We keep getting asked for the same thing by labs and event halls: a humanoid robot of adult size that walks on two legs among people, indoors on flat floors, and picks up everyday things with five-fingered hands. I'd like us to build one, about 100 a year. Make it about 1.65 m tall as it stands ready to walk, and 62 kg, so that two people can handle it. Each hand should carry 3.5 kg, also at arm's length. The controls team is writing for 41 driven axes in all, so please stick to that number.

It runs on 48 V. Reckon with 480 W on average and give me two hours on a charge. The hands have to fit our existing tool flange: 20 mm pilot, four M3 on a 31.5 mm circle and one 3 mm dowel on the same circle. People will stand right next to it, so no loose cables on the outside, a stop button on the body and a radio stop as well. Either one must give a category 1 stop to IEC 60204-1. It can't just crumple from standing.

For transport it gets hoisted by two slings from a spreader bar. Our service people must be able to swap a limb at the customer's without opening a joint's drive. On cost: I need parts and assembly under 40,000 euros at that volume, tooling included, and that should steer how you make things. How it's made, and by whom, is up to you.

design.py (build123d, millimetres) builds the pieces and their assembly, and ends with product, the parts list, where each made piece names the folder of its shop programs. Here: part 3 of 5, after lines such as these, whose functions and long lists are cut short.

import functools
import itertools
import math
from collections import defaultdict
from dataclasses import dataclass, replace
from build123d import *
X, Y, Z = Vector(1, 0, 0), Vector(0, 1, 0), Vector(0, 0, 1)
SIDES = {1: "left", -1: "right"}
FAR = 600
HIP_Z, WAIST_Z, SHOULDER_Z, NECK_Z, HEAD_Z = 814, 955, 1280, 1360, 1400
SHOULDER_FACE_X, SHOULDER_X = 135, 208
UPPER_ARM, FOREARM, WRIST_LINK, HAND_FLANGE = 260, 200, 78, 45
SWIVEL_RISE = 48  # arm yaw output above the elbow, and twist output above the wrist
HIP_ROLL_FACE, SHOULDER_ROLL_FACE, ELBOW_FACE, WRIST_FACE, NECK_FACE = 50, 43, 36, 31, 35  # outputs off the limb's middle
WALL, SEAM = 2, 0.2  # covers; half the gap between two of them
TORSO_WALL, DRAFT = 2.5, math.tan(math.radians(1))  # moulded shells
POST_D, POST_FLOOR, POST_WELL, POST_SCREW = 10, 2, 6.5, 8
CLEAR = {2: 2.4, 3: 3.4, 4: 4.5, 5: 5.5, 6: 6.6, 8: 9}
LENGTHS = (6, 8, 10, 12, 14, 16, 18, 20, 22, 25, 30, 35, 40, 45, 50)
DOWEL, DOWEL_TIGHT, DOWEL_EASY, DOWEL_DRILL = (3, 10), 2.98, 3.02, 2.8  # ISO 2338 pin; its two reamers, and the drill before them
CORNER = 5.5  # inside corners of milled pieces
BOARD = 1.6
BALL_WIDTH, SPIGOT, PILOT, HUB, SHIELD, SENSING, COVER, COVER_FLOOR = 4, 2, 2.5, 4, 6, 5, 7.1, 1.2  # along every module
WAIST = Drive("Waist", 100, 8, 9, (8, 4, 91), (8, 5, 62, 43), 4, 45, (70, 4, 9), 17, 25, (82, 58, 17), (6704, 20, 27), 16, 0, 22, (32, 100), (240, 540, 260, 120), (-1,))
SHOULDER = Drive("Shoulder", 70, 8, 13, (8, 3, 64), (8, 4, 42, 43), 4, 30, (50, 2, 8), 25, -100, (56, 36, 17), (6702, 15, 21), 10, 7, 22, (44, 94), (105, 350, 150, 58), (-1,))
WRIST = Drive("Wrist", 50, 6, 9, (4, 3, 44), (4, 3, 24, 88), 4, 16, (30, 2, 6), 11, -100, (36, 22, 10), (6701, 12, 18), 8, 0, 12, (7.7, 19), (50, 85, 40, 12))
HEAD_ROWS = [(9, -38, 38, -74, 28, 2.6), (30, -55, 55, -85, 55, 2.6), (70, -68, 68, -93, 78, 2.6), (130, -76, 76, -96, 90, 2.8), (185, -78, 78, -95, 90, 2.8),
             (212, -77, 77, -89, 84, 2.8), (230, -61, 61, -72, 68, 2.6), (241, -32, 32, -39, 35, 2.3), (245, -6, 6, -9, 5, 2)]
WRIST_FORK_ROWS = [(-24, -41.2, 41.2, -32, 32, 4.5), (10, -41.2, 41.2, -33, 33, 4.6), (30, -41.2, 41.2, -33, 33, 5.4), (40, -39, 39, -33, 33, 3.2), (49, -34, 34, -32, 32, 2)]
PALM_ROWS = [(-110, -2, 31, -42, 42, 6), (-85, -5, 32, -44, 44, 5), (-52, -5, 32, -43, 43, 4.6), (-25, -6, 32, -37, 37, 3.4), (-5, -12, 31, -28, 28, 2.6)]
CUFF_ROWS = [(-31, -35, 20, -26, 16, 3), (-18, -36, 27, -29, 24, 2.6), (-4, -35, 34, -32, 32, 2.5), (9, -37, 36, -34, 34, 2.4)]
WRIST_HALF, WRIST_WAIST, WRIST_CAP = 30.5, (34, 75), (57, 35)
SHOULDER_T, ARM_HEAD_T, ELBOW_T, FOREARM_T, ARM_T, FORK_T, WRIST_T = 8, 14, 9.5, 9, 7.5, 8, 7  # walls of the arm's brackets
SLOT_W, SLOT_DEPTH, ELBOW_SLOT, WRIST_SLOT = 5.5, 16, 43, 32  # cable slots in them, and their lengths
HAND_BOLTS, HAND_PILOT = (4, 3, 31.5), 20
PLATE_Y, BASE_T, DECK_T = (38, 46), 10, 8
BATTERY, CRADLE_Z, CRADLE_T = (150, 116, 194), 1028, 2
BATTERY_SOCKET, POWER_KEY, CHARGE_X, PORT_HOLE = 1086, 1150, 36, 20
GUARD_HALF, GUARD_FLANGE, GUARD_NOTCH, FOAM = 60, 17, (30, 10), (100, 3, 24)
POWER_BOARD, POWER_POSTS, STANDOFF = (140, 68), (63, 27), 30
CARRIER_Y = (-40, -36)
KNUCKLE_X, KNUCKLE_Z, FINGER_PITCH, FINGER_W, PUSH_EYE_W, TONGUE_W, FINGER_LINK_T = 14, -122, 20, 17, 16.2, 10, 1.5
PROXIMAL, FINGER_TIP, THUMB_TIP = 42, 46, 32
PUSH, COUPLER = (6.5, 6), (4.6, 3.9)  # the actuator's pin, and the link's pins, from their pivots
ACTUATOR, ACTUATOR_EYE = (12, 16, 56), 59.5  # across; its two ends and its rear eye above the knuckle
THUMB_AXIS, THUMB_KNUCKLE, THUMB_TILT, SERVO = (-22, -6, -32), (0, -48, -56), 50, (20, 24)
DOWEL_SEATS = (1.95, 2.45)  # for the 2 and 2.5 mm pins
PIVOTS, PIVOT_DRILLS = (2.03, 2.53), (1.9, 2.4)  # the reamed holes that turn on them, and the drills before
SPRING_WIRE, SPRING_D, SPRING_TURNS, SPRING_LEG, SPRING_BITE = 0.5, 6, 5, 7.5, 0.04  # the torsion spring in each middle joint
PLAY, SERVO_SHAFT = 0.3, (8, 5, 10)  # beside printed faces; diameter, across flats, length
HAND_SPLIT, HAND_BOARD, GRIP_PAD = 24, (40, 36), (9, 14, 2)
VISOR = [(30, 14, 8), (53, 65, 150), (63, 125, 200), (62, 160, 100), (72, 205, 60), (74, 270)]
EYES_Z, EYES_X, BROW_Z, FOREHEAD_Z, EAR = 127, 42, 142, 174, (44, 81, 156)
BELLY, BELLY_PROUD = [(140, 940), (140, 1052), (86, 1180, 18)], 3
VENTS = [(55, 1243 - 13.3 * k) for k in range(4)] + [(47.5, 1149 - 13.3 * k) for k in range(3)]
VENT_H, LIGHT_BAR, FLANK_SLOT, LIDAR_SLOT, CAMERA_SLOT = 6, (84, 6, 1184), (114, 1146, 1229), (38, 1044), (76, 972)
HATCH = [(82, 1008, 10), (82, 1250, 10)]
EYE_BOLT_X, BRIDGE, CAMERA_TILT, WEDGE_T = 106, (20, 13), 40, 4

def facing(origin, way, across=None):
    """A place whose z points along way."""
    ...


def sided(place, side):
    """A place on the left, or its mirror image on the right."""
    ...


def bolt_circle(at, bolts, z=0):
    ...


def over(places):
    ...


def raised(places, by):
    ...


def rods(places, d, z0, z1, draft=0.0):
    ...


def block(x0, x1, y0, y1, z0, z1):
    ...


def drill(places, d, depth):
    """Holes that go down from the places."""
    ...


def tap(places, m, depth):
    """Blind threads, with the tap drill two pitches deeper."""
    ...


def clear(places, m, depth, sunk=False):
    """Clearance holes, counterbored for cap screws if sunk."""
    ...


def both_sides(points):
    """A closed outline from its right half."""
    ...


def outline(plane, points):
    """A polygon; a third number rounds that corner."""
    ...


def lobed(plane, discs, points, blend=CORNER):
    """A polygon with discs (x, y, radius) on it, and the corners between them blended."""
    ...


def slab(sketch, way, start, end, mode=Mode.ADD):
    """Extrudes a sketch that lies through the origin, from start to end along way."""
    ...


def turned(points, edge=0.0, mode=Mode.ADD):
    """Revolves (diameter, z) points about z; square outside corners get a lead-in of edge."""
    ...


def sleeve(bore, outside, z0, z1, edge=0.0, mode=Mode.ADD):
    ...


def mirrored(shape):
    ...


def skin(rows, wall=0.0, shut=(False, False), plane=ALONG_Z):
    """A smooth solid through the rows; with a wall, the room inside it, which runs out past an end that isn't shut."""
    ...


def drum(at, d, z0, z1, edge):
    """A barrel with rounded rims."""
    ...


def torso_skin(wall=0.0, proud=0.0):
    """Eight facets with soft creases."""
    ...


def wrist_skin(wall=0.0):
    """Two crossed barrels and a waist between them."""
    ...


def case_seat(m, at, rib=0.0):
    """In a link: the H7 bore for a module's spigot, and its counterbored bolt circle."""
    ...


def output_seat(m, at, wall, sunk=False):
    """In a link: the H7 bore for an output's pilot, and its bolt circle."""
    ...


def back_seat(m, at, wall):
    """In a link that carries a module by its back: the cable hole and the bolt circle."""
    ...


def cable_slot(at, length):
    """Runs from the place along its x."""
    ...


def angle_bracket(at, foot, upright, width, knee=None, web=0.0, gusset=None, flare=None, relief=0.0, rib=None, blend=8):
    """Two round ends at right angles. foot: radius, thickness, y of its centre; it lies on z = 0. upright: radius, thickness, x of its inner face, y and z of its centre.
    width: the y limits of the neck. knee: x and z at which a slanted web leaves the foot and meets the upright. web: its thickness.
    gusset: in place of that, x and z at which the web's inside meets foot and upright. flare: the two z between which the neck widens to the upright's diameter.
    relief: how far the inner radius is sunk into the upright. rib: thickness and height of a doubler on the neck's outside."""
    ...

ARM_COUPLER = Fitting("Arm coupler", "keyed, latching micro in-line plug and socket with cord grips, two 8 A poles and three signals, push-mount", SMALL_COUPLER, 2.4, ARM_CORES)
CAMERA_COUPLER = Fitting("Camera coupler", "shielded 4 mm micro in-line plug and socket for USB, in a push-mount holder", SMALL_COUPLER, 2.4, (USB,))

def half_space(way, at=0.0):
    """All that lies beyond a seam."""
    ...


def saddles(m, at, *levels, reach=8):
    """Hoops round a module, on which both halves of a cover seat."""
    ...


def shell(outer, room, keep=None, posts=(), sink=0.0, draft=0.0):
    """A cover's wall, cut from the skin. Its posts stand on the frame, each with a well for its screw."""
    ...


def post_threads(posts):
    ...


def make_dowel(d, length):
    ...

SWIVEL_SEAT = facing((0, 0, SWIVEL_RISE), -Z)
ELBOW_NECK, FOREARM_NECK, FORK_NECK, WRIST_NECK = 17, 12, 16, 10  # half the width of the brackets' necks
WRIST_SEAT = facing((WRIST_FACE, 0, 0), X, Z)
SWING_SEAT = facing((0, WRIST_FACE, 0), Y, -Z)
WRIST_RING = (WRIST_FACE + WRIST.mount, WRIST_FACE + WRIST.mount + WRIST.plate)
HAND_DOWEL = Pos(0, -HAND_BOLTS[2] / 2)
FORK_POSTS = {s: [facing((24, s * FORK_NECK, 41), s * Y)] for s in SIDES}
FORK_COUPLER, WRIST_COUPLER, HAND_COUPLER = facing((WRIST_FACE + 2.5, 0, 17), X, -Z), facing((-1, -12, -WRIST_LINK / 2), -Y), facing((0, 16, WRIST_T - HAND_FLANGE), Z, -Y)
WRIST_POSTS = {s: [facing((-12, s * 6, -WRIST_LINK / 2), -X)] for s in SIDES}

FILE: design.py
def make_wrist_fork():
    with BuildPart() as part:
        angle_bracket(SWIVEL_SEAT, (WRIST.flange / 2, FORK_T, 0), (WRIST.flange / 2, FORK_T, WRIST_FACE, 0, SWIVEL_RISE), (-FORK_NECK, FORK_NECK), knee=(26, 17), gusset=(13.5, 16.5))
        output_seat(WRIST, SWIVEL_SEAT, FORK_T)
        output_seat(WRIST, WRIST_SEAT, FORK_T, sunk=True)
        cable_slot(WRIST_SEAT * Pos(0, 0, FORK_T), WRIST_SLOT)
        post_threads(FORK_POSTS[1] + FORK_POSTS[-1])
    return part.part


def fork_shell(side):
    with BuildPart() as part:
        rib = block(-FAR, 4, -FAR, FAR, SWIVEL_RISE - WRIST_T, SWIVEL_RISE - 0.5) - rods([Pos()], WRIST.flange + 0.6, 0, FAR)  # bears on the fork's hub
        shell(skin(WRIST_FORK_ROWS), skin(WRIST_FORK_ROWS, 1.5) - rib - block(-FAR, -37, -FAR, FAR, -FAR, FAR), half_space(side * Y), FORK_POSTS[side])
        add(block(-WRIST_HALF - 1.5, WRIST_HALF + 1.5, -FAR, FAR, -FAR, WRIST_HALF + 3), mode=Mode.SUBTRACT)
        slab(outline(Plane.YZ, both_sides([(17, -21, 19), (36, 32), (36, 60)])), X, -FAR, FAR, Mode.INTERSECT)
    return part.part


def make_front_fork_shell():
    return fork_shell(-1)


def make_rear_fork_shell():
    return fork_shell(1)


def make_wrist_frame():
    """Two rings at right angles, on a common waist."""
    (inner, outer), middle, half = WRIST_RING, -WRIST_LINK / 2, 12
    with BuildPart() as part:
        for ring_plane, web_plane, way, across, z, up in ((Plane.YZ, Plane.XZ, X, Y, 0, 1), (Plane.XZ, Plane.YZ, Y, X, -WRIST_LINK, -1)):
            near, far = middle + up * WRIST_T / 2, middle - up * WRIST_T / 2
            slab(lobed(ring_plane, [(0, z, WRIST.d / 2 + 1)], both_sides([(half, z), (half, far)]), 8), way, inner, outer)
            slab(outline(web_plane, [(-half, far), (outer, far), (outer, z), (inner, z), (inner, near, CORNER), (-half, near)]), across, -half, half)
        case_seat(WRIST, WRIST_SEAT)
        case_seat(WRIST, Pos(0, 0, -WRIST_LINK) * SWING_SEAT)
        post_threads(WRIST_POSTS[1] + WRIST_POSTS[-1])
        ARM_COUPLER.holes([WRIST_COUPLER])
    return part.part


def wrist_shell(side):
    with BuildPart() as part:
        shell(wrist_skin(), wrist_skin(1.5).cut(*saddles(WRIST, WRIST_SEAT, -44, -22, reach=9)), half_space(side * Y), WRIST_POSTS[side])
        drill([WRIST_SEAT, Pos(0, 0, -WRIST_LINK) * SWING_SEAT], WRIST.flange + 2, 8)
        drill([WRIST_SEAT * Pos(0, 0, WRIST.rim)], WRIST.d + 1, 12)
    return part.part


def make_front_wrist_shell():
    return wrist_shell(-1)


def make_rear_wrist_shell():
    return wrist_shell(1)


def make_hand_bracket():
    with BuildPart() as part:
        angle_bracket(facing((0, 0, -HAND_FLANGE), Z, Y), (20, WRIST_T, 0), (WRIST.flange / 2, WRIST_T, WRIST_FACE, 0, HAND_FLANGE), (-WRIST_NECK, WRIST_NECK), knee=(25, 10.5))
        output_seat(WRIST, SWING_SEAT, WRIST_T, sunk=True)
        cable_slot(SWING_SEAT * Pos(0, 0, WRIST_T), WRIST_SLOT)
        drill([Pos(0, 0, WRIST_T - HAND_FLANGE)], HAND_PILOT, WRIST_T)
        clear(bolt_circle(Pos(), HAND_BOLTS, WRIST_T - HAND_FLANGE), 3, WRIST_T)
        drill(raised([HAND_DOWEL], WRIST_T - HAND_FLANGE), DOWEL_TIGHT, WRIST_T)
        ARM_COUPLER.holes([HAND_COUPLER])
    return part.part


# ================================================================ left hand; its origin is the flange's centre, and its back faces +x
KNUCKLES = [Pos(KNUCKLE_X, (k - 1.5) * FINGER_PITCH, KNUCKLE_Z) for k in range(4)]
THUMB_SEAT = Pos(THUMB_KNUCKLE) * Rot(-THUMB_TILT, 0, 0) * Rot(0, 0, -90)
LINK_PIN = facing((-COUPLER[0], -TONGUE_W / 2, COUPLER[1]), Y)
BASE_PIVOTS, TIP_PIVOTS = [(*PUSH, PIVOTS[0]), (0, 0, PIVOTS[1])], [(0, 0, PIVOTS[1])]  # x, z, diameter
LINK_SPAN, SPRING_FLOOR = math.hypot(2 * COUPLER[0], PROXIMAL), TONGUE_W / 2 - (SPRING_TURNS + 1) * SPRING_WIRE
EYE_PIN = facing((PUSH[0], 0, ACTUATOR_EYE), Y)
HAND_BACK_BOLTS = [facing((HAND_SPLIT, s * 28, -46), X) for s in SIDES]
HAND_BOARD_SEAT = facing((12, 0, -34), X, Y)
HAND_BOARD_BOLTS = [Pos(s * (HAND_BOARD[0] / 2 - 4), 0, BOARD) for s in SIDES]
PALM_PADS = [facing((-3.5, at.position.Y, -86), -X) for at in KNUCKLES]
FINGER_PADS = {"Finger base": facing((-6.5, 0, -PROXIMAL / 2), -X), "Finger tip": facing((-6, 0, 15 - FINGER_TIP), -X), "Thumb tip": facing((-6, 0, 15 - THUMB_TIP), -X)}


def pad_outline(at, play=0.0):
    return outline(Plane(at), both_sides([((GRIP_PAD[0] + play) / 2, s * (GRIP_PAD[1] + play) / 2, 3) for s in SIDES]))


def pad_seats(places):
    for at in places:
        extrude(pad_outline(at, PLAY), GRIP_PAD[2] + 1, dir=Plane(at).z_dir, mode=Mode.SUBTRACT)


def make_grip_pad():
    with BuildPart() as part:
        slab(pad_outline(Pos()), Z, 0, GRIP_PAD[2])
    return part.part


def channel(start, end, d):
    drill([facing(start, Vector(start) - Vector(end))], d, math.dist(start, end))


def cross_hole(x, z, d, half=FINGER_W):
    add(rods([facing((x, 0, z), Y)], d, -half, half), mode=Mode.SUBTRACT)


def coil(thick):
    """A ring round the middle joint, in one side of the tip's tongue."""
    outside, inside = (rods([facing((0, 0, 0), Y)], SPRING_D + s * thick, SPRING_FLOOR, TONGUE_W / 2)[0] for s in (1, -1))
    return outside - inside


def spring_groove(y0, y1, z0, z1):
    """A leg of the spring bears on its side toward the hand's back."""
    wall = (SPRING_D + SPRING_WIRE) / 2 - SPRING_BITE
    add(block(wall - 2 * SPRING_WIRE, wall, y0, y1, z0, z1), mode=Mode.SUBTRACT)


@functools.cache
def knuckle():
    """The lug that a finger turns on, slit for the finger's link."""
    with BuildPart() as part:
        slab(outline(Plane.XZ, [(-8.5, 14), (-8.5, -5, 7), (4, -5, 3.8), (4, 14)]), Y, -TONGUE_W / 2, TONGUE_W / 2)
        add(block(-10, 10, -FINGER_LINK_T / 2 - PLAY, FINGER_LINK_T / 2 + PLAY, -10, 8), mode=Mode.SUBTRACT)
        cross_hole(0, 0, DOWEL_SEATS[1])
        cross_hole(-COUPLER[0], COUPLER[1], DOWEL_SEATS[0])
    return part.part


def actuator_bed(at, back=ACTUATOR[0] / 2 + 2.1):
    """The actuator hangs on a pin, and swings toward the back as the finger closes."""
    half = ACTUATOR[0] / 2 + PLAY
    add([block(PUSH[0] - half, PUSH[0] + back, -half, half, ACTUATOR[1] - 1, ACTUATOR_EYE + 3).moved(at), block(PUSH[0] - 2.4, PUSH[0] + back, -2.6, 2.6, 5, ACTUATOR[1]).moved(at)], mode=Mode.SUBTRACT)


@functools.cache
def hand_body():
    with BuildPart() as part:
        add([skin(PALM_ROWS), skin(CUFF_ROWS)])
        slab(lobed(Plane.XY, [(0, 0, 29)], both_sides([(WRIST_NECK + 1, 0), (WRIST_NECK + 1, 50)]), 2), Z, 0, 20, Mode.SUBTRACT)
        slab(outline(Plane.YZ, both_sides([(21.5, -54, 2), (21.5, -14.5, 2)])), X, 2, HAND_SPLIT + 3, Mode.SUBTRACT)
        slab(outline(Plane.YZ, both_sides([(33, -60), (33, -52)])), X, HAND_SPLIT - 0.5, HAND_SPLIT + 3, Mode.SUBTRACT)  # for the leads
        for at in KNUCKLES:
            actuator_bed(at)
    return part.part


@functools.cache
def make_left_palm():
    posts = [HAND_BOARD_SEAT * p for p in raised(HAND_BOARD_BOLTS, -BOARD)]
    with BuildPart() as part:
        add(hand_body())
        add(block(HAND_SPLIT, FAR, -FAR, FAR, -FAR, -12), mode=Mode.SUBTRACT)
        add([knuckle().moved(at) for at in KNUCKLES] + rods([Pos()], HAND_PILOT - PLAY, -1, PILOT) + rods(posts, 8, -11, 0))
        add(rods([Pos()], 10, -24, 5) + rods([Pos(THUMB_AXIS)], SERVO[0] + 0.1, 0, SERVO[1] + 1), mode=Mode.SUBTRACT)
        slab(outline(Plane.YZ, both_sides([(33, -104, 5), (33, -52, 5)])), X, 2, 13, Mode.SUBTRACT)
        add(rods([KNUCKLES[0] * EYE_PIN], DOWEL_SEATS[1], -100, 100), mode=Mode.SUBTRACT)
        channel((0, 0, -6), (8, 0, -21), 9)  # for the lead from the wrist
        channel((4, 13, -22), (-17, -2, -22), 4)  # for the servo's
        channel((4, -16, -21), (-15, -19, -33), 4)  # for the thumb actuator's
        drill([HAND_DOWEL], DOWEL[0] + 0.1, 6)
        pad_seats(PALM_PADS)
        drill(bolt_circle(Pos(), HAND_BOLTS) + HAND_BACK_BOLTS + posts, 4, 6)
    return part.part


def make_right_palm():
    return mirrored(make_left_palm())


@functools.cache
def make_left_hand_back():
    with BuildPart() as part:
        add(hand_body())
        add(block(HAND_SPLIT, FAR, -FAR, FAR, -FAR, -12 - 2 * SEAM), mode=Mode.INTERSECT)
        add(rods(HAND_BACK_BOLTS, CLEAR[3], -1, 20), mode=Mode.SUBTRACT)
        add(rods(HAND_BACK_BOLTS, POST_WELL, 3, 20), mode=Mode.SUBTRACT)
    return part.part


def make_right_hand_back():
    return mirrored(make_left_hand_back())


def make_thumb_base():
    with BuildPart() as part:
        extrude(outline(Plane(THUMB_SEAT * Pos(0, 0, 12)), [(-8.5, -9, 5), (PUSH[0] + 6, -9, 1.5), (PUSH[0] + 6, 9, 1.5), (-8.5, 9, 5)]), ACTUATOR_EYE - 6.5, dir=Plane(THUMB_SEAT).z_dir)
        add([knuckle().moved(THUMB_SEAT), drum(Pos(), 17, -24, 0, 1)])
        actuator_bed(THUMB_SEAT, 24)
        add(rods([THUMB_SEAT * EYE_PIN], DOWEL_SEATS[1], -20, 20), mode=Mode.SUBTRACT)
        d, flats, length = SERVO_SHAFT
        add(rods([Pos()], d + 0.1, -length, 0)[0] & block(-d, d, -flats / 2 - 0.05, flats / 2 + 0.05, -length, 0), mode=Mode.SUBTRACT)
    return part.part


def make_finger_base():
    """The first segment: two cheeks, each with an eye for the actuator's pin."""
    with BuildPart() as part:
        slab(outline(Plane.XZ, both_sides([(7.5, -PROXIMAL - 7.5, 7.4), (8, 8, 7.9)])), Y, -FINGER_W, FINGER_W)
        slab(outline(Plane.XY, both_sides([(8.1, -FINGER_W / 2, 3), (8.1, FINGER_W / 2, 3)])), Z, -FAR, FAR, Mode.INTERSECT)
        with BuildSketch(Plane.XZ) as lever:
            SlotCenterPoint((PUSH[0] / 2, PUSH[1] / 2), PUSH, 7)
        slab(lever.sketch, Y, -PUSH_EYE_W / 2, PUSH_EYE_W / 2)
        slab(outline(Plane.XZ, both_sides([(20, -FAR), (20, 10.5 - PROXIMAL), (5.5, 10.5 - PROXIMAL), (5.5, -10.5), (20, -10.5), (20, FAR)])), Y, -TONGUE_W / 2 - PLAY, TONGUE_W / 2 + PLAY, Mode.SUBTRACT)
        pad_seats([FINGER_PADS["Finger base"]])
        for pivot in BASE_PIVOTS:
            cross_hole(*pivot)
        spring_groove(TONGUE_W / 2, TONGUE_W / 2 + SPRING_WIRE + 2 * PLAY, -FAR, SPRING_LEG + PLAY - PROXIMAL)
        cross_hole(0, -PROXIMAL, DOWEL_SEATS[1])
        cross_hole(COUPLER[0], COUPLER[1] - PROXIMAL, 2.2)  # the link's pin is pushed in through here
    return part.part


def finger_tip(length, pad):
    rows = [(-length, -3, 0, -2, 2, 2), (2 - length, -5.5, 2.5, -5, 5, 2.2), (8 - length, -7, 5, -7.5, 7.5, 2.5), (-18, -7.5, 7, -8.2, 8.2, 3), (-8.5, -7, 7.5, -8.5, 8.5, 3.6)]
    with BuildPart() as part:
        slab(lobed(Plane.XZ, [(0, 0, 5.5), (*COUPLER, 3)], both_sides([(4.5, 0), (4.5, -12)]), 1), Y, -TONGUE_W / 2, TONGUE_W / 2)
        add(block(-10, 10, -FINGER_LINK_T / 2 - PLAY, FINGER_LINK_T / 2 + PLAY, -8, 10), mode=Mode.SUBTRACT)
        add(skin(rows))
        pad_seats([pad])
        cross_hole(*TIP_PIVOTS[0])
        add(coil(SPRING_WIRE + 2 * PLAY), mode=Mode.SUBTRACT)
        spring_groove(SPRING_FLOOR, TONGUE_W / 2, -SPRING_LEG - PLAY, 0)
        cross_hole(*COUPLER, DOWEL_SEATS[0])
    return part.part


def make_finger_tip():
    return finger_tip(FINGER_TIP, FINGER_PADS["Finger tip"])


def make_thumb_tip():
    return finger_tip(THUMB_TIP, FINGER_PADS["Thumb tip"])


def make_finger_link():
    with BuildPart() as part:
        slab(lobed(Plane.XY, [(0, 0, 2.4), (LINK_SPAN, 0, 2.4)], [(0, -1.3), (LINK_SPAN, -1.3), (LINK_SPAN, 1.3), (0, 1.3)], 1.5), Z, 0, FINGER_LINK_T)
        drill([Pos(x, 0, FINGER_LINK_T) for x in (0, LINK_SPAN)], PIVOTS[0], FINGER_LINK_T)
    return part.part


def make_finger_spring():
    """It opens the tip with 4.5 to 14 N mm, more than the tip's weight, and so holds the link's pivots against the side that a grip loads. Its turns are drawn as a plain ring"""
    x, inner, outer = SPRING_D / 2, SPRING_FLOOR + SPRING_WIRE, TONGUE_W / 2 + PLAY + SPRING_WIRE / 2
    with BuildPart() as part:
        add(coil(SPRING_WIRE + 0.1))
        add(rods([Pos(x, inner)], SPRING_WIRE, -SPRING_LEG, 0) + rods([Pos(x, outer)], SPRING_WIRE, 0, SPRING_LEG))
        add(rods([facing(x * X, Y)], SPRING_WIRE + 0.06, TONGUE_W / 2 - 0.2, outer + 0.3))
    return part.part


def make_hinge_pin():
    return make_dowel(2.5, 76)


def make_finger_actuator():
    with BuildPart() as part:
        slab(outline(Plane.XY, both_sides([(ACTUATOR[0] / 2, s * ACTUATOR[0] / 2, 1) for s in SIDES])), Z, *ACTUATOR[1:])
        slab(outline(Plane.XZ, both_sides([(2.5, ACTUATOR[2]), (2.5, ACTUATOR_EYE + 2.5, 2.4)])), Y, -2, 2)
        cross_hole(0, ACTUATOR_EYE, 2.55)
        drill([facing(ACTUATOR[1] * Z, -Z)], 4.06, 22)
    return part.part


def make_finger_actuator_rod():
    with BuildPart() as part:
        sleeve(0, 4, PUSH[1] - 2.5, ACTUATOR[1] + 21.5)
        cross_hole(0, PUSH[1], 1.98)
    return part.part

def make_thumb_servo():
    with BuildPart() as part:
        sleeve(0, SERVO[0], 1, SERVO[1] + 1, 0.5)
        drill([Pos(0, 0, 9)], SERVO_SHAFT[0] + 0.06, 9)
    return part.part


def make_thumb_servo_shaft():
    d, flats, length = SERVO_SHAFT
    with BuildPart() as part:
        sleeve(0, d, -length, 8.9)
        add([block(-d, d, *sorted((s * flats / 2, s * d)), -length, 0.5) for s in SIDES], mode=Mode.SUBTRACT)
    return part.part


def make_hand_board():
    with BuildPart() as part:
        slab(outline(Plane.XY, both_sides([(HAND_BOARD[0] / 2, s * HAND_BOARD[1] / 2) for s in SIDES])), Z, 0, BOARD)
        drill(HAND_BOARD_BOLTS, 3.2, BOARD)
    return part.part


# ================================================================ torso; its origin is the product's
TORSO_WAIST_SEAT, NECK_YAW_SEAT = facing((0, 0, WAIST_Z), Z), facing((0, 0, NECK_Z), Z)
TORSO_ARM_SEAT = facing((SHOULDER_FACE_X, 0, SHOULDER_Z), X, -Z)
PLATE_X, PLATE_MID, PLATE_TOP, NECK_DECK_Z = SHOULDER_FACE_X + SHOULDER.mount, sum(PLATE_Y) / 2, 1320, NECK_Z + WRIST.back
BATTERY_Z = CRADLE_Z + CRADLE_T
BASE_BOLTS = [facing((x, PLATE_Y[1], WAIST_Z + BASE_T / 2), Y) for x in (-50, -25, 25, 50)]
NECK_DECK_BOLTS = [facing((s * 30, PLATE_Y[1], NECK_DECK_Z - DECK_T / 2), Y) for s in SIDES]
SHOULDER_PLATE_BOLTS = [facing((PLATE_X + SHOULDER.plate, s * PLATE_MID, SHOULDER_Z + z), X) for s in SIDES for z in (-28, 0, 28)]
CRADLE_BOLTS = [Pos(s * 60, PLATE_MID, BATTERY_Z) for s in SIDES]
BATTERY_BOLTS = [facing((s * 18, PLATE_Y[1], BATTERY_Z + BATTERY[2] + 12), Y) for s in SIDES]
STANDOFFS = [Pos(s * POWER_POSTS[0], t * POWER_POSTS[1], WAIST_Z + BASE_T) for s in SIDES for t in SIDES]
CHEST_POSTS = [facing((s * FLANK_SLOT[0], -PLATE_Y[1], z), -Y) for z in (FLANK_SLOT[1] - 8, FLANK_SLOT[2] + 8) for s in SIDES]
BELLY_BOSSES = [facing((s * x, -PLATE_Y[1], z), -Y) for x, z in ((109, 1082), (84, 1018)) for s in SIDES]
BACK_POSTS = [facing((s * x, PLATE_Y[1], z), Y) for x, z in ((114, 1236), (114, 1130), (70, 990)) for s in SIDES]
BACK_CLEAR = 3.6  # ISO 273 coarse, for the moulding's shrinkage between these posts
HATCH_POSTS = [facing((s * 70, PLATE_Y[1], z), Y) for s in SIDES for z in (1018, 1240)]
NECK_COLLAR_POSTS = [Pos(s * 33.5, 0, NECK_DECK_Z) for s in SIDES]
BRIDGE_TOP = SHOULDER_Z + SHOULDER.d / 2 + 1 + BRIDGE[1]
EYE_BOLTS = [Pos(s * EYE_BOLT_X, 0, BRIDGE_TOP) for s in SIDES]
BRIDGE_BOLTS = [facing((s * EYE_BOLT_X + t * 5, PLATE_Y[1], BRIDGE_TOP - BRIDGE[1] / 2), Y) for s in SIDES for t in SIDES]
BATTERY_BACK, GUARD_Z = 5 - PLATE_Y[0] + BATTERY[1], (CRADLE_Z - 3, BATTERY_Z + BATTERY[2] + 3)
GUARD_BOLTS = [facing((s * 46, PLATE_Y[1], z), Y) for s in SIDES for z in (GUARD_Z[0] - 9, GUARD_Z[1] + 9)]
BATTERY_PORTS = [facing((x, BATTERY_BACK, POWER_KEY), Y) for x in (0, CHARGE_X)]  # its key and its charging socket
BELLY_CAMERA_SEAT = Pos(0, -62.5, 994.5) * Rot(90 + CAMERA_TILT, 0, 0)
WEDGE_BOLTS = [facing((s * 12, -PLATE_Y[1], 980), Y) for s in SIDES]
NECK_COLLAR_ROWS = [(1346.3, -63, 63, -49, 52, 2.3), (1351, -56, 56, -44, 46, 2.2), (1357, -36, 36, -33, 33, 2)]
ROUND = Rot(0, 0, 180)


@dataclass(frozen=True)
class Unit:
    """A bought box that is screwed on from behind, or from the front by its ears. Its back lies on z = 0, and y is up."""

    size: tuple
    holes: tuple
    places: tuple
    ears: bool = False

    def screws(self):
        return [facing((x, y, 0), -Z) for x, y in self.holes]

    def holes_in_frame(self):
        return [place * Pos(x, y) for place in self.places for x, y in self.holes]

    def case(self):
        w, h, depth = self.size
        slab(outline(Plane.XY, both_sides([(w / 2, s * h / 2, 4) for s in SIDES])), Z, 0, depth)
        if self.ears:
            for x, y in self.holes:
                tip = y + math.copysign(UNIT_EAR[0] / 2, y)
                slab(outline(Plane(x * X), both_sides([(UNIT_EAR[0] / 2, 0), (UNIT_EAR[0] / 2, tip, 3)])), Z, 0, UNIT_EAR[1])
            clear(self.screws(), 3, UNIT_EAR[1])
        else:
            drill(self.screws(), 3, 8)


def unit_holes(units, ears=False):
    return [p for unit in units.values() if unit.ears == ears for p in unit.holes_in_frame()]


def on_front(x, z, y=-PLATE_Y[1]):
    return facing((x, y, z), -Y)


def on_back(x, z):
    return facing((x, PLATE_Y[1], z), Y, -X)


UNIT_EAR = (9, 3)  # width and thickness
CORNERS, EAR_CORNERS = (tuple((s * 44, t * y) for s in SIDES for t in SIDES) for y in (32, 52))
CHEST_UNITS = {"Vision computer": Unit((120, 94, 38), EAR_CORNERS, (on_front(0, 1238),), ears=True), "Motion computer": Unit((110, 100, 40), CORNERS, (on_front(0, 1120),)),
               "Lidar": Unit((100, 30, 52), ((-44, 0), (44, 0)), (on_front(0, LIDAR_SLOT[1]),)),
               "Speaker": Unit((26, 60, 14), ((0, -22), (0, 22)), tuple(on_front(s * 100, 1188) for s in SIDES))}
BACK_UNITS = {"Inertial unit": Unit((36, 30, 16), ((0, -20), (0, 20)), (on_back(-44, 1270),), ears=True), "Radio stop receiver": Unit((36, 30, 20), ((0, -20), (0, 20)), (on_back(44, 1270),), ears=True),
              "Stop button": Unit((36, 36, 38), ((0, -23), (0, 23)), (on_back(0, 1276),), ears=True)}
HEAD_UNITS = {"Stereo camera": Unit((104, 24, 26), ((-25, 0), (25, 0)), (on_front(0, EYES_Z, CARRIER_Y[0]),)), "Head depth camera": Unit((44, 30, 48), ((-15, 0), (15, 0)), (on_front(0, FOREHEAD_Z, CARRIER_Y[0]),))}
WEDGE_UNITS = {"Belly camera": Unit((96, 20, 24), ((-40, 0), (40, 0)), (BELLY_CAMERA_SEAT,))}
UNITS = CHEST_UNITS | BACK_UNITS | HEAD_UNITS | WEDGE_UNITS
FANS = {"Vision computer": [(-27, -15), (27, -15)], "Motion computer": [(0, 16)]}
FAN, FAN_HOLES = (50, 10), [(-20, -20), (20, 20)]
FIN, FIN_PITCH, FIN_HEIGHT, DUCT_WALL, DUCT_GAP = 1, 3, 18, 1.5, 0.5


def fan_screws(computer):
    return [Pos(x + u, y + v, UNITS[computer].size[2]) for x, y in FANS[computer] for u, v in FAN_HOLES]


def torso_plate(windows, units, turn=Pos()):
    """Drawn at the back; the front one is turned round."""
    ear = [(EYE_BOLT_X + BRIDGE[0] / 2, BRIDGE_TOP, 4), (EYE_BOLT_X - BRIDGE[0] / 2, BRIDGE_TOP, 4), (EYE_BOLT_X - BRIDGE[0], PLATE_TOP, 8)]
    slab(outline(Plane.XZ, both_sides([(70, WAIST_Z), (80, 974), (80, 990, 8), (95, 1010), (95, 1030, 8), (118, 1080, 40), (PLATE_X, 1130), (PLATE_X, PLATE_TOP, 4), *ear])), Y, *PLATE_Y)
    for x0, x1, z0, z1 in windows:
        slab(outline(Plane.XZ, [(x, z, CORNER) for x, z in ((x0, z0), (x1, z0), (x1, z1), (x0, z1))]), Y, *PLATE_Y, Mode.SUBTRACT)
    clear(BASE_BOLTS + BRIDGE_BOLTS, 5, PLATE_Y[1] - PLATE_Y[0])
    clear(NECK_DECK_BOLTS, 4, PLATE_Y[1] - PLATE_Y[0], sunk=True)
    clear([turn * p for p in unit_holes(units)], 3, PLATE_Y[1] - PLATE_Y[0])
    drill([turn * p for p in unit_holes(units, ears=True)], 3, PLATE_Y[1] - PLATE_Y[0])
    tap([sided(p, s) for p in raised(SHOULDER_PLATE_BOLTS[:3], -SHOULDER.plate) for s in SIDES], 4, 8)


def make_torso_front_plate():
    flanks = [(*sorted((s * x0, s * x1)), z0, z1) for s in SIDES for x0, x1, z0, z1 in ((56, 108, 1236, 1306), (56, 104, 1088, 1146), (56, 86, 1156, 1226))]
    with BuildPart() as part:
        torso_plate([(-32, 32, 990, 1066), (-32, 32, 1078, 1172), (-32, 32, 1184, 1280), *flanks], CHEST_UNITS, ROUND)
        drill([facing((s * 60, PLATE_Y[1], CRADLE_Z + 14), Y) for s in SIDES], 4, 8)
        drill([ROUND * p for p in CHEST_POSTS], 3, 8)
        clear([ROUND * p for p in BELLY_BOSSES + over(WEDGE_BOLTS)], 3, 8)
    return part.part


def make_torso_back_plate():
    with BuildPart() as part:
        torso_plate([(-84, 84, CRADLE_Z, BATTERY_Z + BATTERY[2] + 3), (-108, -70, 1252, 1300), (70, 108, 1252, 1300), (-56, 56, 974, 1008)], BACK_UNITS)
        tap(raised(CRADLE_BOLTS, -CRADLE_T), 4, 8)
        drill(BATTERY_BOLTS + GUARD_BOLTS, 4, 8)
        drill(HATCH_POSTS + BACK_POSTS, 3, 8)
        drill([ROUND * p for p in BELLY_BOSSES], 7, 8)  # a driver reaches the belly's screws through these
    return part.part


def make_torso_base():
    with BuildPart() as part:
        add(block(-70, 70, -PLATE_Y[0], PLATE_Y[0], WAIST_Z, WAIST_Z + BASE_T))
        output_seat(WAIST, TORSO_WAIST_SEAT, BASE_T)
        tap([turn * p for p in raised(BASE_BOLTS, PLATE_Y[0] - PLATE_Y[1]) for turn in (Pos(), ROUND)], 5, 9.5)
        drill(STANDOFFS, 3, BASE_T)
    return part.part


def make_neck_deck():
    with BuildPart() as part:
        add(block(-38, 38, -PLATE_Y[0], PLATE_Y[0], NECK_DECK_Z - DECK_T, NECK_DECK_Z))
        back_seat(WRIST, NECK_YAW_SEAT, DECK_T)
        tap([turn * p for p in raised(NECK_DECK_BOLTS, PLATE_Y[0] - PLATE_Y[1]) for turn in (Pos(), ROUND)], 4, 8)
        drill(NECK_COLLAR_POSTS, 3, DECK_T)
    return part.part


def make_eye_bridge():
    """Hands a lifting eye's pull to both torso plates."""
    with BuildPart() as part:
        add(block(EYE_BOLT_X - BRIDGE[0] / 2, EYE_BOLT_X + BRIDGE[0] / 2, -PLATE_Y[0], PLATE_Y[0], BRIDGE_TOP - BRIDGE[1], BRIDGE_TOP))
        drill(EYE_BOLTS[:1], 8, BRIDGE[1])
        tap(raised(BRIDGE_BOLTS[:2] + [ROUND * p for p in BRIDGE_BOLTS[2:]], PLATE_Y[0] - PLATE_Y[1]), 5, 9.5)
    return part.part


def make_camera_wedge():
    """Points the belly camera at the floor before the feet."""
    width, high, _ = UNITS["Belly camera"].size
    corners = [(BELLY_CAMERA_SEAT * Pos(0, v, w)).position for v, w in ((-high / 2, 0), (high / 2, 0), (high / 2, -WEDGE_T))]
    with BuildPart() as part:
        add(block(-width / 2 + 2, width / 2 - 2, -high / 2, high / 2, -WEDGE_T, 0).moved(BELLY_CAMERA_SEAT))
        slab(outline(Plane.YZ, [(-PLATE_Y[1], 990), (-PLATE_Y[1], 974), (-PLATE_Y[1] - 9, 974), *((p.Y, p.Z) for p in corners)]), X, -18, 18)
        clear(UNITS["Belly camera"].holes_in_frame(), 3, WEDGE_T)
        drill(WEDGE_BOLTS, 4, 7)
    return part.part


def make_shoulder_plate():
    with BuildPart() as part:
        slab(outline(Plane.YZ, both_sides([(48, SHOULDER_Z + s * 35, 6) for s in SIDES])), X, PLATE_X, PLATE_X + SHOULDER.plate)
        case_seat(SHOULDER, TORSO_ARM_SEAT)
        clear(SHOULDER_PLATE_BOLTS, 4, SHOULDER.plate, sunk=True)
    return part.part


CRADLE_HALF, CRADLE_SIDE, CRADLE_TAB, CRADLE_BEND, CRADLE_Y = BATTERY[0] / 2 + 0.5 + CRADLE_T, 24, (52, 68), 2, (-28, 76)
CRADLE_TAB_BOLTS = [facing((s * 60, CRADLE_T - PLATE_Y[0], CRADLE_Z + 14), Y) for s in SIDES]


def make_battery_cradle():
    """A tray with two rails, and two tabs for the front plate."""
    t, inside, outside, top, front = CRADLE_T, CRADLE_BEND, CRADLE_BEND + CRADLE_T, CRADLE_Z + CRADLE_SIDE, -PLATE_Y[0]
    with BuildPart() as part:
        slab(outline(Plane.XZ, both_sides([(CRADLE_HALF, CRADLE_Z, outside), (CRADLE_HALF, top), (CRADLE_HALF - t, top), (CRADLE_HALF - t, BATTERY_Z, inside)])), Y, *CRADLE_Y)
        for s in SIDES:
            slab(outline(Plane.YZ, [(0, CRADLE_Z), (front, CRADLE_Z, outside), (front, top), (front + t, top), (front + t, BATTERY_Z, inside), (0, BATTERY_Z)]), s * X, *CRADLE_TAB)
        clear(CRADLE_BOLTS + CRADLE_TAB_BOLTS, 4, t)
    return part.part


def make_battery_guard():
    """A hat over the pack: it holds it in, and hands a blow on the back to the frame."""
    t, inside, outside, (low, high), foot, crown = CRADLE_T, CRADLE_BEND, CRADLE_BEND + CRADLE_T, GUARD_Z, PLATE_Y[1], BATTERY_BACK + FOAM[1]
    half = [(crown, high - t, inside), (foot, high - t, outside), (foot, high - t + GUARD_FLANGE), (foot + t, high - t + GUARD_FLANGE), (foot + t, high, inside), (crown + t, high, outside)]
    with BuildPart() as part:
        slab(outline(Plane.YZ, [*half, *((y, low + high - z, *r) for y, z, *r in reversed(half))]), X, -GUARD_HALF, GUARD_HALF)
        add(block(-GUARD_NOTCH[0], GUARD_NOTCH[0], foot, foot + GUARD_NOTCH[1], high - t, high + GUARD_FLANGE), mode=Mode.SUBTRACT)  # round the pack's tab
        clear(raised(GUARD_BOLTS, t), 4, t)
        drill(raised(BATTERY_PORTS, FOAM[1] + t), PORT_HOLE, t)
    return part.part


def make_foam_strip():
    with BuildPart() as part:
        Box(*FOAM, align=(Align.CENTER, Align.MIN, Align.CENTER))
    return part.part


def make_battery():
    (w, depth, h), front = BATTERY, BATTERY_BACK - BATTERY[1]
    with BuildPart() as part:
        slab(outline(Plane.XZ, both_sides([(w / 2, BATTERY_Z, 6), (w / 2, BATTERY_Z + h, 6)])), Y, front, front + depth)
        slab(outline(Plane.XZ, both_sides([(28, BATTERY_Z + h), (28, BATTERY_Z + h + 19, 6)])), Y, PLATE_Y[1], PLATE_Y[1] + 4)
        add([block(s * 60 - 5, s * 60 + 5, -FAR, FAR, BATTERY_Z, BATTERY_Z + 3) for s in SIDES], mode=Mode.SUBTRACT)
        slab(outline(Plane.XZ, both_sides([(45, BATTERY_Z + h - 50, 8), (45, BATTERY_Z + h - 24, 8)])), Y, front + depth - 14, front + depth, Mode.SUBTRACT)  # grip
        clear(raised(BATTERY_BOLTS, 4), 4, 4)
        add(block(w / 2 - 12, w, front + depth - 28, FAR, BATTERY_SOCKET - 10, BATTERY_SOCKET + 10), mode=Mode.SUBTRACT)  # its socket's bay
        add(rods(BATTERY_PORTS, 16, 0, 2))
        drill(raised(BATTERY_PORTS[1:], 2), 12, 10)
    return part.part


def make_power_board():
    with BuildPart() as part:
        slab(outline(Plane.XY, both_sides([(POWER_BOARD[0] / 2, s * POWER_BOARD[1] / 2) for s in SIDES])), Z, 0, BOARD)
        drill([Pos(p.position.X, p.position.Y, BOARD) for p in STANDOFFS], 3.2, BOARD)
    return part.part


def make_standoff():
    with BuildPart() as part:
        with BuildSketch():
            RegularPolygon(2.75, 6, major_radius=False)
        extrude(amount=STANDOFF)
        sleeve(0, 3, -6, 0)
        drill([Pos(0, 0, STANDOFF)], 3, 8)
    return part.part


def computer(name):
    """Its fins stand upright under the fans, open at both ends. The vision computer's have 0.12 m2 in 6.5 l/s of room air: 4 W/K, or 30 K at 120 W."""
    (_, h, depth), reach = UNITS[name].size, max(x for x, _ in FANS[name]) + FAN[0] / 2
    with BuildPart() as part:
        UNITS[name].case()
        with Locations((0, 0, depth - FIN_HEIGHT / 2)), GridLocations(FIN_PITCH, 0, round(2 * reach / FIN_PITCH), 1):
            Box(FIN_PITCH - FIN, h, FIN_HEIGHT, mode=Mode.SUBTRACT)
        add(rods(fan_screws(name), 5.6, -FIN_HEIGHT, 0))
        drill(fan_screws(name), 3, 8)
    return part.part


def make_vision_computer():
    return computer("Vision computer")


def make_motion_computer():
    return computer("Motion computer")


def make_fan():
    with BuildPart() as part:
        slab(outline(Plane.XY, both_sides([(FAN[0] / 2, s * FAN[0] / 2, 4) for s in SIDES])), Z, 0, FAN[1])
        sleeve(20, FAN[0] - 3, 0, FAN[1], mode=Mode.SUBTRACT)
        with Locations((0, 0, FAN[1] / 2)), PolarLocations(16.5, 7):
            Box(15, 8, 1, rotation=(35, 0, 0))
        clear([Pos(x, y, FAN[1]) for x, y in FAN_HOLES], 3, FAN[1])
    return part.part


def duct(name, half, proud):
    """A tray on the fans whose rim reaches the shell round its vents, so that they draw room air only."""
    face, level = UNITS[name].places[0] * Pos(0, 0, UNITS[name].size[2] + FAN[1]), FANS[name][0][1]
    with BuildPart() as part:
        for wall, mode in ((0, Mode.ADD), (DUCT_WALL, Mode.SUBTRACT)):
            extrude(outline(Plane(face).offset(wall), both_sides([(half + 2 - wall, level + s * (FAN[0] / 2 + 0.5 - wall), 3 - wall) for s in SIDES])), 20, dir=-Y, mode=mode)
        add(torso_skin(TORSO_WALL, proud).moved(Pos(0, DUCT_GAP)), mode=Mode.INTERSECT)
        drill([face * Pos(x, y, DUCT_WALL) for x, y in FANS[name]], FAN[0] - 3, DUCT_WALL)
        clear([UNITS[name].places[0] * p for p in raised(fan_screws(name), FAN[1] + DUCT_WALL)], 3, DUCT_WALL)
    return part.part


def make_chest_duct():
    return duct("Vision computer", VENTS[0][0], 0)


def make_belly_duct():
    return duct("Motion computer", VENTS[-1][0], BELLY_PROUD)


def sensor(name, lenses=(), d=10, length=2):
    with BuildPart() as part:
        UNITS[name].case()
        if lenses:
            add(rods([Pos(x, 0, UNITS[name].size[2]) for x in lenses], d, 0, length))
    return part.part


def make_lidar():
    """Its window stands in the belly's slot, flush with the skin."""
    depth = UNITS["Lidar"].size[2]
    with BuildPart() as part:
        UNITS["Lidar"].case()
        slab(outline(Plane.XY, both_sides([(LIDAR_SLOT[0] / 2 - 0.5, s * (VENT_H / 2 - 0.5), 2) for s in SIDES])), Z, depth, depth + 6.5)
    return part.part


def make_belly_camera():
    return sensor("Belly camera", (-25, 0, 25), 8, 11)


def make_stereo_camera():
    return sensor("Stereo camera", (-EYES_X, EYES_X), 12, 19)


def make_head_depth_camera():
    return sensor("Head depth camera", (-11, 11), 8, 5)


def make_speaker():
    return sensor("Speaker", (0,), 22, 1)


def make_inertial_unit():
    return sensor("Inertial unit")


def make_radio_stop_receiver():
    return sensor("Radio stop receiver", (8,), 8, 14)


def make_stop_button():
    depth = UNITS["Stop button"].size[2]
    with BuildPart() as part:
        UNITS["Stop button"].case()
        turned([(0, depth), (22, depth), (22, depth + 15), (30, depth + 15), (30, depth + 20), (22, depth + 24), (0, depth + 24)])
    return part.part


def make_lifting_eye():
    """DIN 580 M8, good for 140 kg each; the two slings hang upright from a spreader bar."""
    with BuildPart() as part:
        turned([(0, -13), (8, -13), (8, 0), (20, 0), (20, 3), (14, 6), (0, 6)])
        with Locations((0, 0, 18.5)):
            Torus(14, 4, rotation=(0, 90, 0))
    return part.part


def front_slot(half, high, z, x=0.0):
    slab(outline(Plane.XZ, [(x + s * half, z + t * high / 2, min(half, high / 2) - 0.5) for s, t in ((-1, -1), (1, -1), (1, 1), (-1, 1))]), Y, -FAR, -55, Mode.SUBTRACT)


def prism(points, y0, y1, grow=0.0):
    """What lies behind a symmetric outline."""
    with BuildPart() as part:
        with BuildSketch(Plane.XZ) as sketch:
            add(outline(Plane.XY, both_sides(points)))
            if grow:
                offset(amount=grow, kind=Kind.INTERSECTION)
        slab(sketch.sketch, Y, y0, y1)
    return part.part


LIGHT_Y, BELLY_Y = -104, -112


def belly_seam(gap=0.0):
    """Widens toward the back by the draft."""
    with BuildPart() as part:
        for y in (BELLY_Y, 1):
            with BuildSketch(Plane.XZ.offset(-y)):
                add(outline(Plane.XY, both_sides(BELLY)))
                offset(amount=gap + DRAFT * (y - LIGHT_Y), kind=Kind.INTERSECTION)
        loft(ruled=True)
    return part.part


def belly_skin():
    return torso_skin(0, BELLY_PROUD) & belly_seam()


def light_pocket():
    length, high, z = LIGHT_BAR
    return block(-length / 2 - 0.3, length / 2 + 0.3, -FAR, LIGHT_Y, z - high, z + high / 2 + 0.3)


def make_chest_shell():
    length, high, z = LIGHT_BAR
    with BuildPart() as part:
        shell(torso_skin(), torso_skin(TORSO_WALL).cut(block(-length / 2 - 2.5, length / 2 + 2.5, -FAR, LIGHT_Y + 2, z - high, z + high / 2 + 2.5)), half_space(-Y), CHEST_POSTS, draft=DRAFT)
        add(belly_seam(2 * SEAM), mode=Mode.SUBTRACT)
        for half, level in VENTS[:4]:
            front_slot(half, VENT_H, level)
        for s in SIDES:
            front_slot(3.5, FLANK_SLOT[2] - FLANK_SLOT[1], sum(FLANK_SLOT[1:]) / 2, s * FLANK_SLOT[0])
        add(light_pocket(), mode=Mode.SUBTRACT)
        drill([facing((0, LIGHT_Y, z), -Y)], 3, 4)
        limb_openings()
    return part.part


def make_light_bar():
    with BuildPart() as part:
        slab(outline(Plane.XY, both_sides([(LIGHT_BAR[0] / 2, s * LIGHT_BAR[1] / 2, 1) for s in SIDES])), Z, 0, 5)
    return part.part


def make_belly_shell():
    """Stands a little proud of the chest."""
    with BuildPart() as part:
        room = torso_skin(TORSO_WALL, BELLY_PROUD)
        shell(belly_skin(), room.cut(*rods(BELLY_BOSSES, 7.5, 0, 60, DRAFT)), half_space(-Y))
        add(rods(BELLY_BOSSES, 4, 0, 6.5) + [pin & room for pin in rods(BELLY_BOSSES, 4, 6.5, 60, -DRAFT)], mode=Mode.SUBTRACT)
        for half, level in VENTS[4:]:
            front_slot(half, VENT_H, level)
        front_slot(LIDAR_SLOT[0] / 2, VENT_H, LIDAR_SLOT[1])
        front_slot(CAMERA_SLOT[0] / 2, 10, CAMERA_SLOT[1])
    return part.part


BACK_HOLES = {32: raised(UNITS["Stop button"].places, 60)}  # drilled after moulding


@functools.cache
def back_moulding():
    with BuildPart() as part:
        shell(torso_skin(), torso_skin(TORSO_WALL), half_space(Y), BACK_POSTS, draft=DRAFT)
        add(rods(BACK_POSTS, BACK_CLEAR, -1, POST_FLOOR + 1), mode=Mode.SUBTRACT)
        add(prism(HATCH, 60, FAR, 2 * SEAM), mode=Mode.SUBTRACT)
        for k in range(3):
            add(prism([(40, 976 + 9 * k, 1.5), (40, 980 + 9 * k, 1.5)], 60, FAR), mode=Mode.SUBTRACT)  # the cooling air leaves here
        limb_openings()
    return part.part


def make_back_shell():
    with BuildPart() as part:
        add(back_moulding())
        for d, places in BACK_HOLES.items():
            drill(places, d, 26)
    return part.part


def limb_openings():
    slab(outline(Plane.XY, both_sides([(48, -30, 20), (49, 0), (48, 30, 20)])), Z, 1335, NECK_Z, Mode.SUBTRACT)
    for eye in EYE_BOLTS:
        slab(outline(Plane(eye), both_sides([(5, -19, 4), (11.5, 0), (5, 19, 4)])), Z, 0, 20, Mode.SUBTRACT)
    drill([sided(TORSO_ARM_SEAT, s) for s in SIDES], SHOULDER.flange + 4, 6)


def make_battery_hatch():
    with BuildPart() as part:
        shell(torso_skin(), torso_skin(WALL), prism(HATCH, 40, FAR), HATCH_POSTS)
        drill(raised(BATTERY_PORTS, 25), PORT_HOLE, 20)
        for k in range(6):
            add(prism([(40, 1060 + 12 * k, 1.5), (40, 1064 + 12 * k, 1.5)], 60, FAR), mode=Mode.SUBTRACT)
    return part.part


def make_neck_collar():
    with BuildPart() as part:
        shell(skin(NECK_COLLAR_ROWS).fuse(*rods(NECK_COLLAR_POSTS, POST_D, 0, 50)), rods([Pos()], WRIST.d + 6, 0, NECK_COLLAR_ROWS[-1][0] - WALL)[0])
        add(rods(NECK_COLLAR_POSTS, POST_WELL, POST_FLOOR, 70) + rods([NECK_YAW_SEAT], WRIST.flange + 2, -10, 0), mode=Mode.SUBTRACT)
        add(rods(NECK_COLLAR_POSTS, CLEAR[3], -1, 5), mode=Mode.SUBTRACT)
    return part.part


# ================================================================ neck and head; their origin lies on the pitch axis
NECK_FOOT_SEAT = facing((0, 0, NECK_Z - HEAD_Z), Z)
NECK_SEAT = facing((NECK_FACE, 0, 0), X, Z)
CARRIER_BOLTS = [facing((NECK_FACE + WRIST_T / 2, CARRIER_Y[0], z), -Y) for z in (78, 102)]
HEAD_BOLTS = [facing((s * 54, CARRIER_Y[0], z), -Y) for s in SIDES for z in (106, 186)]
VISOR_BOSSES = [on_front(x, z, CARRIER_Y[0]) for x, z in ((-38, 186), (38, 186), (0, 75.5))]
NECK_COUPLERS = [facing((-11.5, s * 2.8, NECK_Z - HEAD_Z + WRIST_T), Z, -X) for s in SIDES]
HEAD_COUPLER = facing((NECK_FACE, -9, 68), -X, Z) * Rot(0, 0, -30)
CARRIER_T = CARRIER_Y[1] - CARRIER_Y[0]


def make_neck_column():
    with BuildPart() as part:
        angle_bracket(NECK_FOOT_SEAT, (WRIST.flange / 2, WRIST_T, 0), (WRIST.d / 2 + 3, WRIST.plate, NECK_FACE + WRIST.mount, 0, HEAD_Z - NECK_Z), (-WRIST_NECK, WRIST_NECK))
        output_seat(WRIST, NECK_FOOT_SEAT, WRIST_T)
        case_seat(WRIST, NECK_SEAT)
        ARM_COUPLER.holes(NECK_COUPLERS)
    return part.part


def make_neck_hood():
    """A cup over the pitch module, in that module's coordinates."""
    end, screws = -2 * NECK_FACE - WRIST_T, over(bolt_circle(Pos(), WRIST.cover_bolts, WRIST.back))
    with BuildPart() as part:
        shell(drum(Pos(), WRIST.d + 6, end, WRIST.mount + 4, 2.5), rods([Pos()], WRIST.d + 1, end + WALL, 0)[0], half_space(-Z, -WRIST.mount), screws)
        add(block(-FAR, -10, -4, 4, WRIST.back - 10, WRIST.rim + 10), mode=Mode.SUBTRACT)  # for the two leads
    return part.part


def make_head_bracket():
    with BuildPart() as part:
        slab(lobed(Plane.YZ, [(0, 0, WRIST.flange / 2 + 3)], [(-12, 0), (12, 0), (12, 50, 20), (-22, 110), (CARRIER_Y[1], 110), (CARRIER_Y[1], 68), (-12, 40, 20)]), X, NECK_FACE, NECK_FACE + WRIST_T)
        output_seat(WRIST, NECK_SEAT, WRIST_T, sunk=True)
        cable_slot(NECK_SEAT * Pos(0, 0, WRIST_T), 48)
        tap(raised(CARRIER_BOLTS, -CARRIER_T), 3, 8)
        CAMERA_COUPLER.holes([HEAD_COUPLER])
    return part.part


def make_camera_carrier():
    with BuildPart() as part:
        slab(outline(Plane.XZ, both_sides([(44, 71, 5), (59, 102, 8), (59, 194, 6)])), Y, *CARRIER_Y)
        for half, z0, z1 in ((28, 80, 112), (44, 142, 158)):
            slab(outline(Plane.XZ, both_sides([(half, z0, CORNER), (half, z1, CORNER)])), Y, *CARRIER_Y, Mode.SUBTRACT)
        clear(CARRIER_BOLTS + HEAD_BOLTS + VISOR_BOSSES + unit_holes(HEAD_UNITS), 3, CARRIER_T)
    return part.part


def make_head_shell():
    lugs = [block(*sorted((p.position.X - math.copysign(5, p.position.X), 2 * p.position.X)), CARRIER_Y[1], CARRIER_Y[1] + 9, p.position.Z - 5, p.position.Z + 5) for p in HEAD_BOLTS]
    with BuildPart() as part:
        shell(skin(HEAD_ROWS).fuse(drum(facing((0, 8, EAR[2]), X), EAR[0], -EAR[1], EAR[1], 3)), skin(HEAD_ROWS, 2.5, (False, True)).cut(*lugs))
        add(prism(VISOR, -FAR, 20).cut(*(block(s * 48, s * 48 + 30, CARRIER_Y[1], -20, 98, 194).moved(Pos(min(s, 0) * 30, 0)) for s in SIDES)), mode=Mode.SUBTRACT)
        slab(outline(Plane.YZ, [(-39, 0), (-39, 32, 12), (34, 32, 12), (70, 0)]), X, -FAR, FAR, Mode.SUBTRACT)
        drill(raised(HEAD_BOLTS, -CARRIER_T), 4, 7)
        drill(VISOR_BOSSES, POST_WELL, 140)  # a driver reaches the visor's screws from behind
        drill([p for s in SIDES for p in bolt_circle(facing((s * EAR[1], 8, EAR[2]), s * X), (6, 0, 14))], 2, 9)  # for the microphones
    return part.part


def make_visor():
    with BuildPart() as part:
        shell(skin(HEAD_ROWS), skin(HEAD_ROWS, 2.5, (False, True)).cut(*rods(VISOR_BOSSES, 9, 0, 70)), prism(VISOR, -FAR, 20, -2 * SEAM))
        drill(over(VISOR_BOSSES), 4, 8)
        drill([on_front(s * EYES_X, EYES_Z, -100) for s in SIDES], 13, 30)
        drill([on_front(s * 11, FOREHEAD_Z, -100) for s in SIDES], 9, 30)
        for half, z in ((56, BROW_Z), (32, EYES_Z - 12)):
            add(prism([(half, z - 0.6), (half, z + 0.6)], -FAR, -50), mode=Mode.SUBTRACT)
    return part.part


def make_microphone():
    with BuildPart() as part:
        sleeve(0, 14, 0, 5, 0.5)
    return part.part


# ================================================================ putting it together
PLACES, BODIES = defaultdict(list), defaultdict(list)
JOINS, JOINTS, STOPS, COUPLES, LOOPS, SPRINGS, MOTORS, CABLES, TOOLS = ([] for _ in range(9))


def xyz(v):
    return [round(c, 5) for c in Vector(v)]


def copies(piece, shape):
    return [place * shape for place in PLACES[piece]]


def join(a, b, how):
    JOINS.extend([one, b[0], how] for one in a)


@dataclass
class Link:
    """A body that moves as one, and where it stands."""

    name: str
    at: Location

    def point(self, p):
        return xyz((self.at * Pos(Vector(p))).position)

    def way(self, v):
        return xyz((self.at * Pos(Vector(v).normalized())).position - self.at.position)

    def own(self, piece, places=None):
        names = []
        for place in places if isinstance(places, list) else [places or Pos()]:
            PLACES[piece].append(self.at * place)
            names.append(f"{piece}-{len(PLACES[piece])}")
        BODIES[self.name] += names
        return names

    def shifted(self, place):
        return Link(self.name, self.at * place)

    def hinge(self, joint, body, at, axis, limits=None, angle=0.0, **more):
        """The next link, with its origin on the axis. limits and angle count from the straight stance."""
        JOINTS.append({"name": joint, "type": "hinge", "on": self.name, "moves": body, "at": self.point(at), "axis": self.way(axis), **more})
        if limits:
            JOINTS[-1]["range"] = [round(limit - angle, 1) for limit in limits]
        return Link(body, self.at * Location(Vector(at), Vector(axis), angle))


class Bench:
    """A sub-assembly and its steps."""

    def __init__(self, name):
        self.name, self.steps = name, []

    def step(self, names, way, travel):
        self.steps.append({"put": names, "from": way, "travel": travel} if any("put" in s for s in self.steps) else {"put": names})
        return names

    def put(self, link, piece, places=None, way=Z, travel=100):
        return self.step(link.own(piece, places), link.way(way), travel)

    def take(self, other, link, way=Z, travel=100):
        self.steps.append({"group": other.name, "steps": other.steps})
        self.step(["@" + other.name], link.way(way), travel)

    def bolt(self, link, places, m, grip, bite=1.5, kind="Cap screw"):
        """The shortest stock screws that go bite diameters past the grip."""
        length = next(n for n in LENGTHS if n >= grip + bite * m - 1e-6)
        ways = defaultdict(list)
        for place in places:
            ways[tuple(xyz(Plane(place).z_dir))].append(place)
        for way, row in ways.items():
            self.put(link, f"{kind} M{m}x{length}", row, way, length + 20)
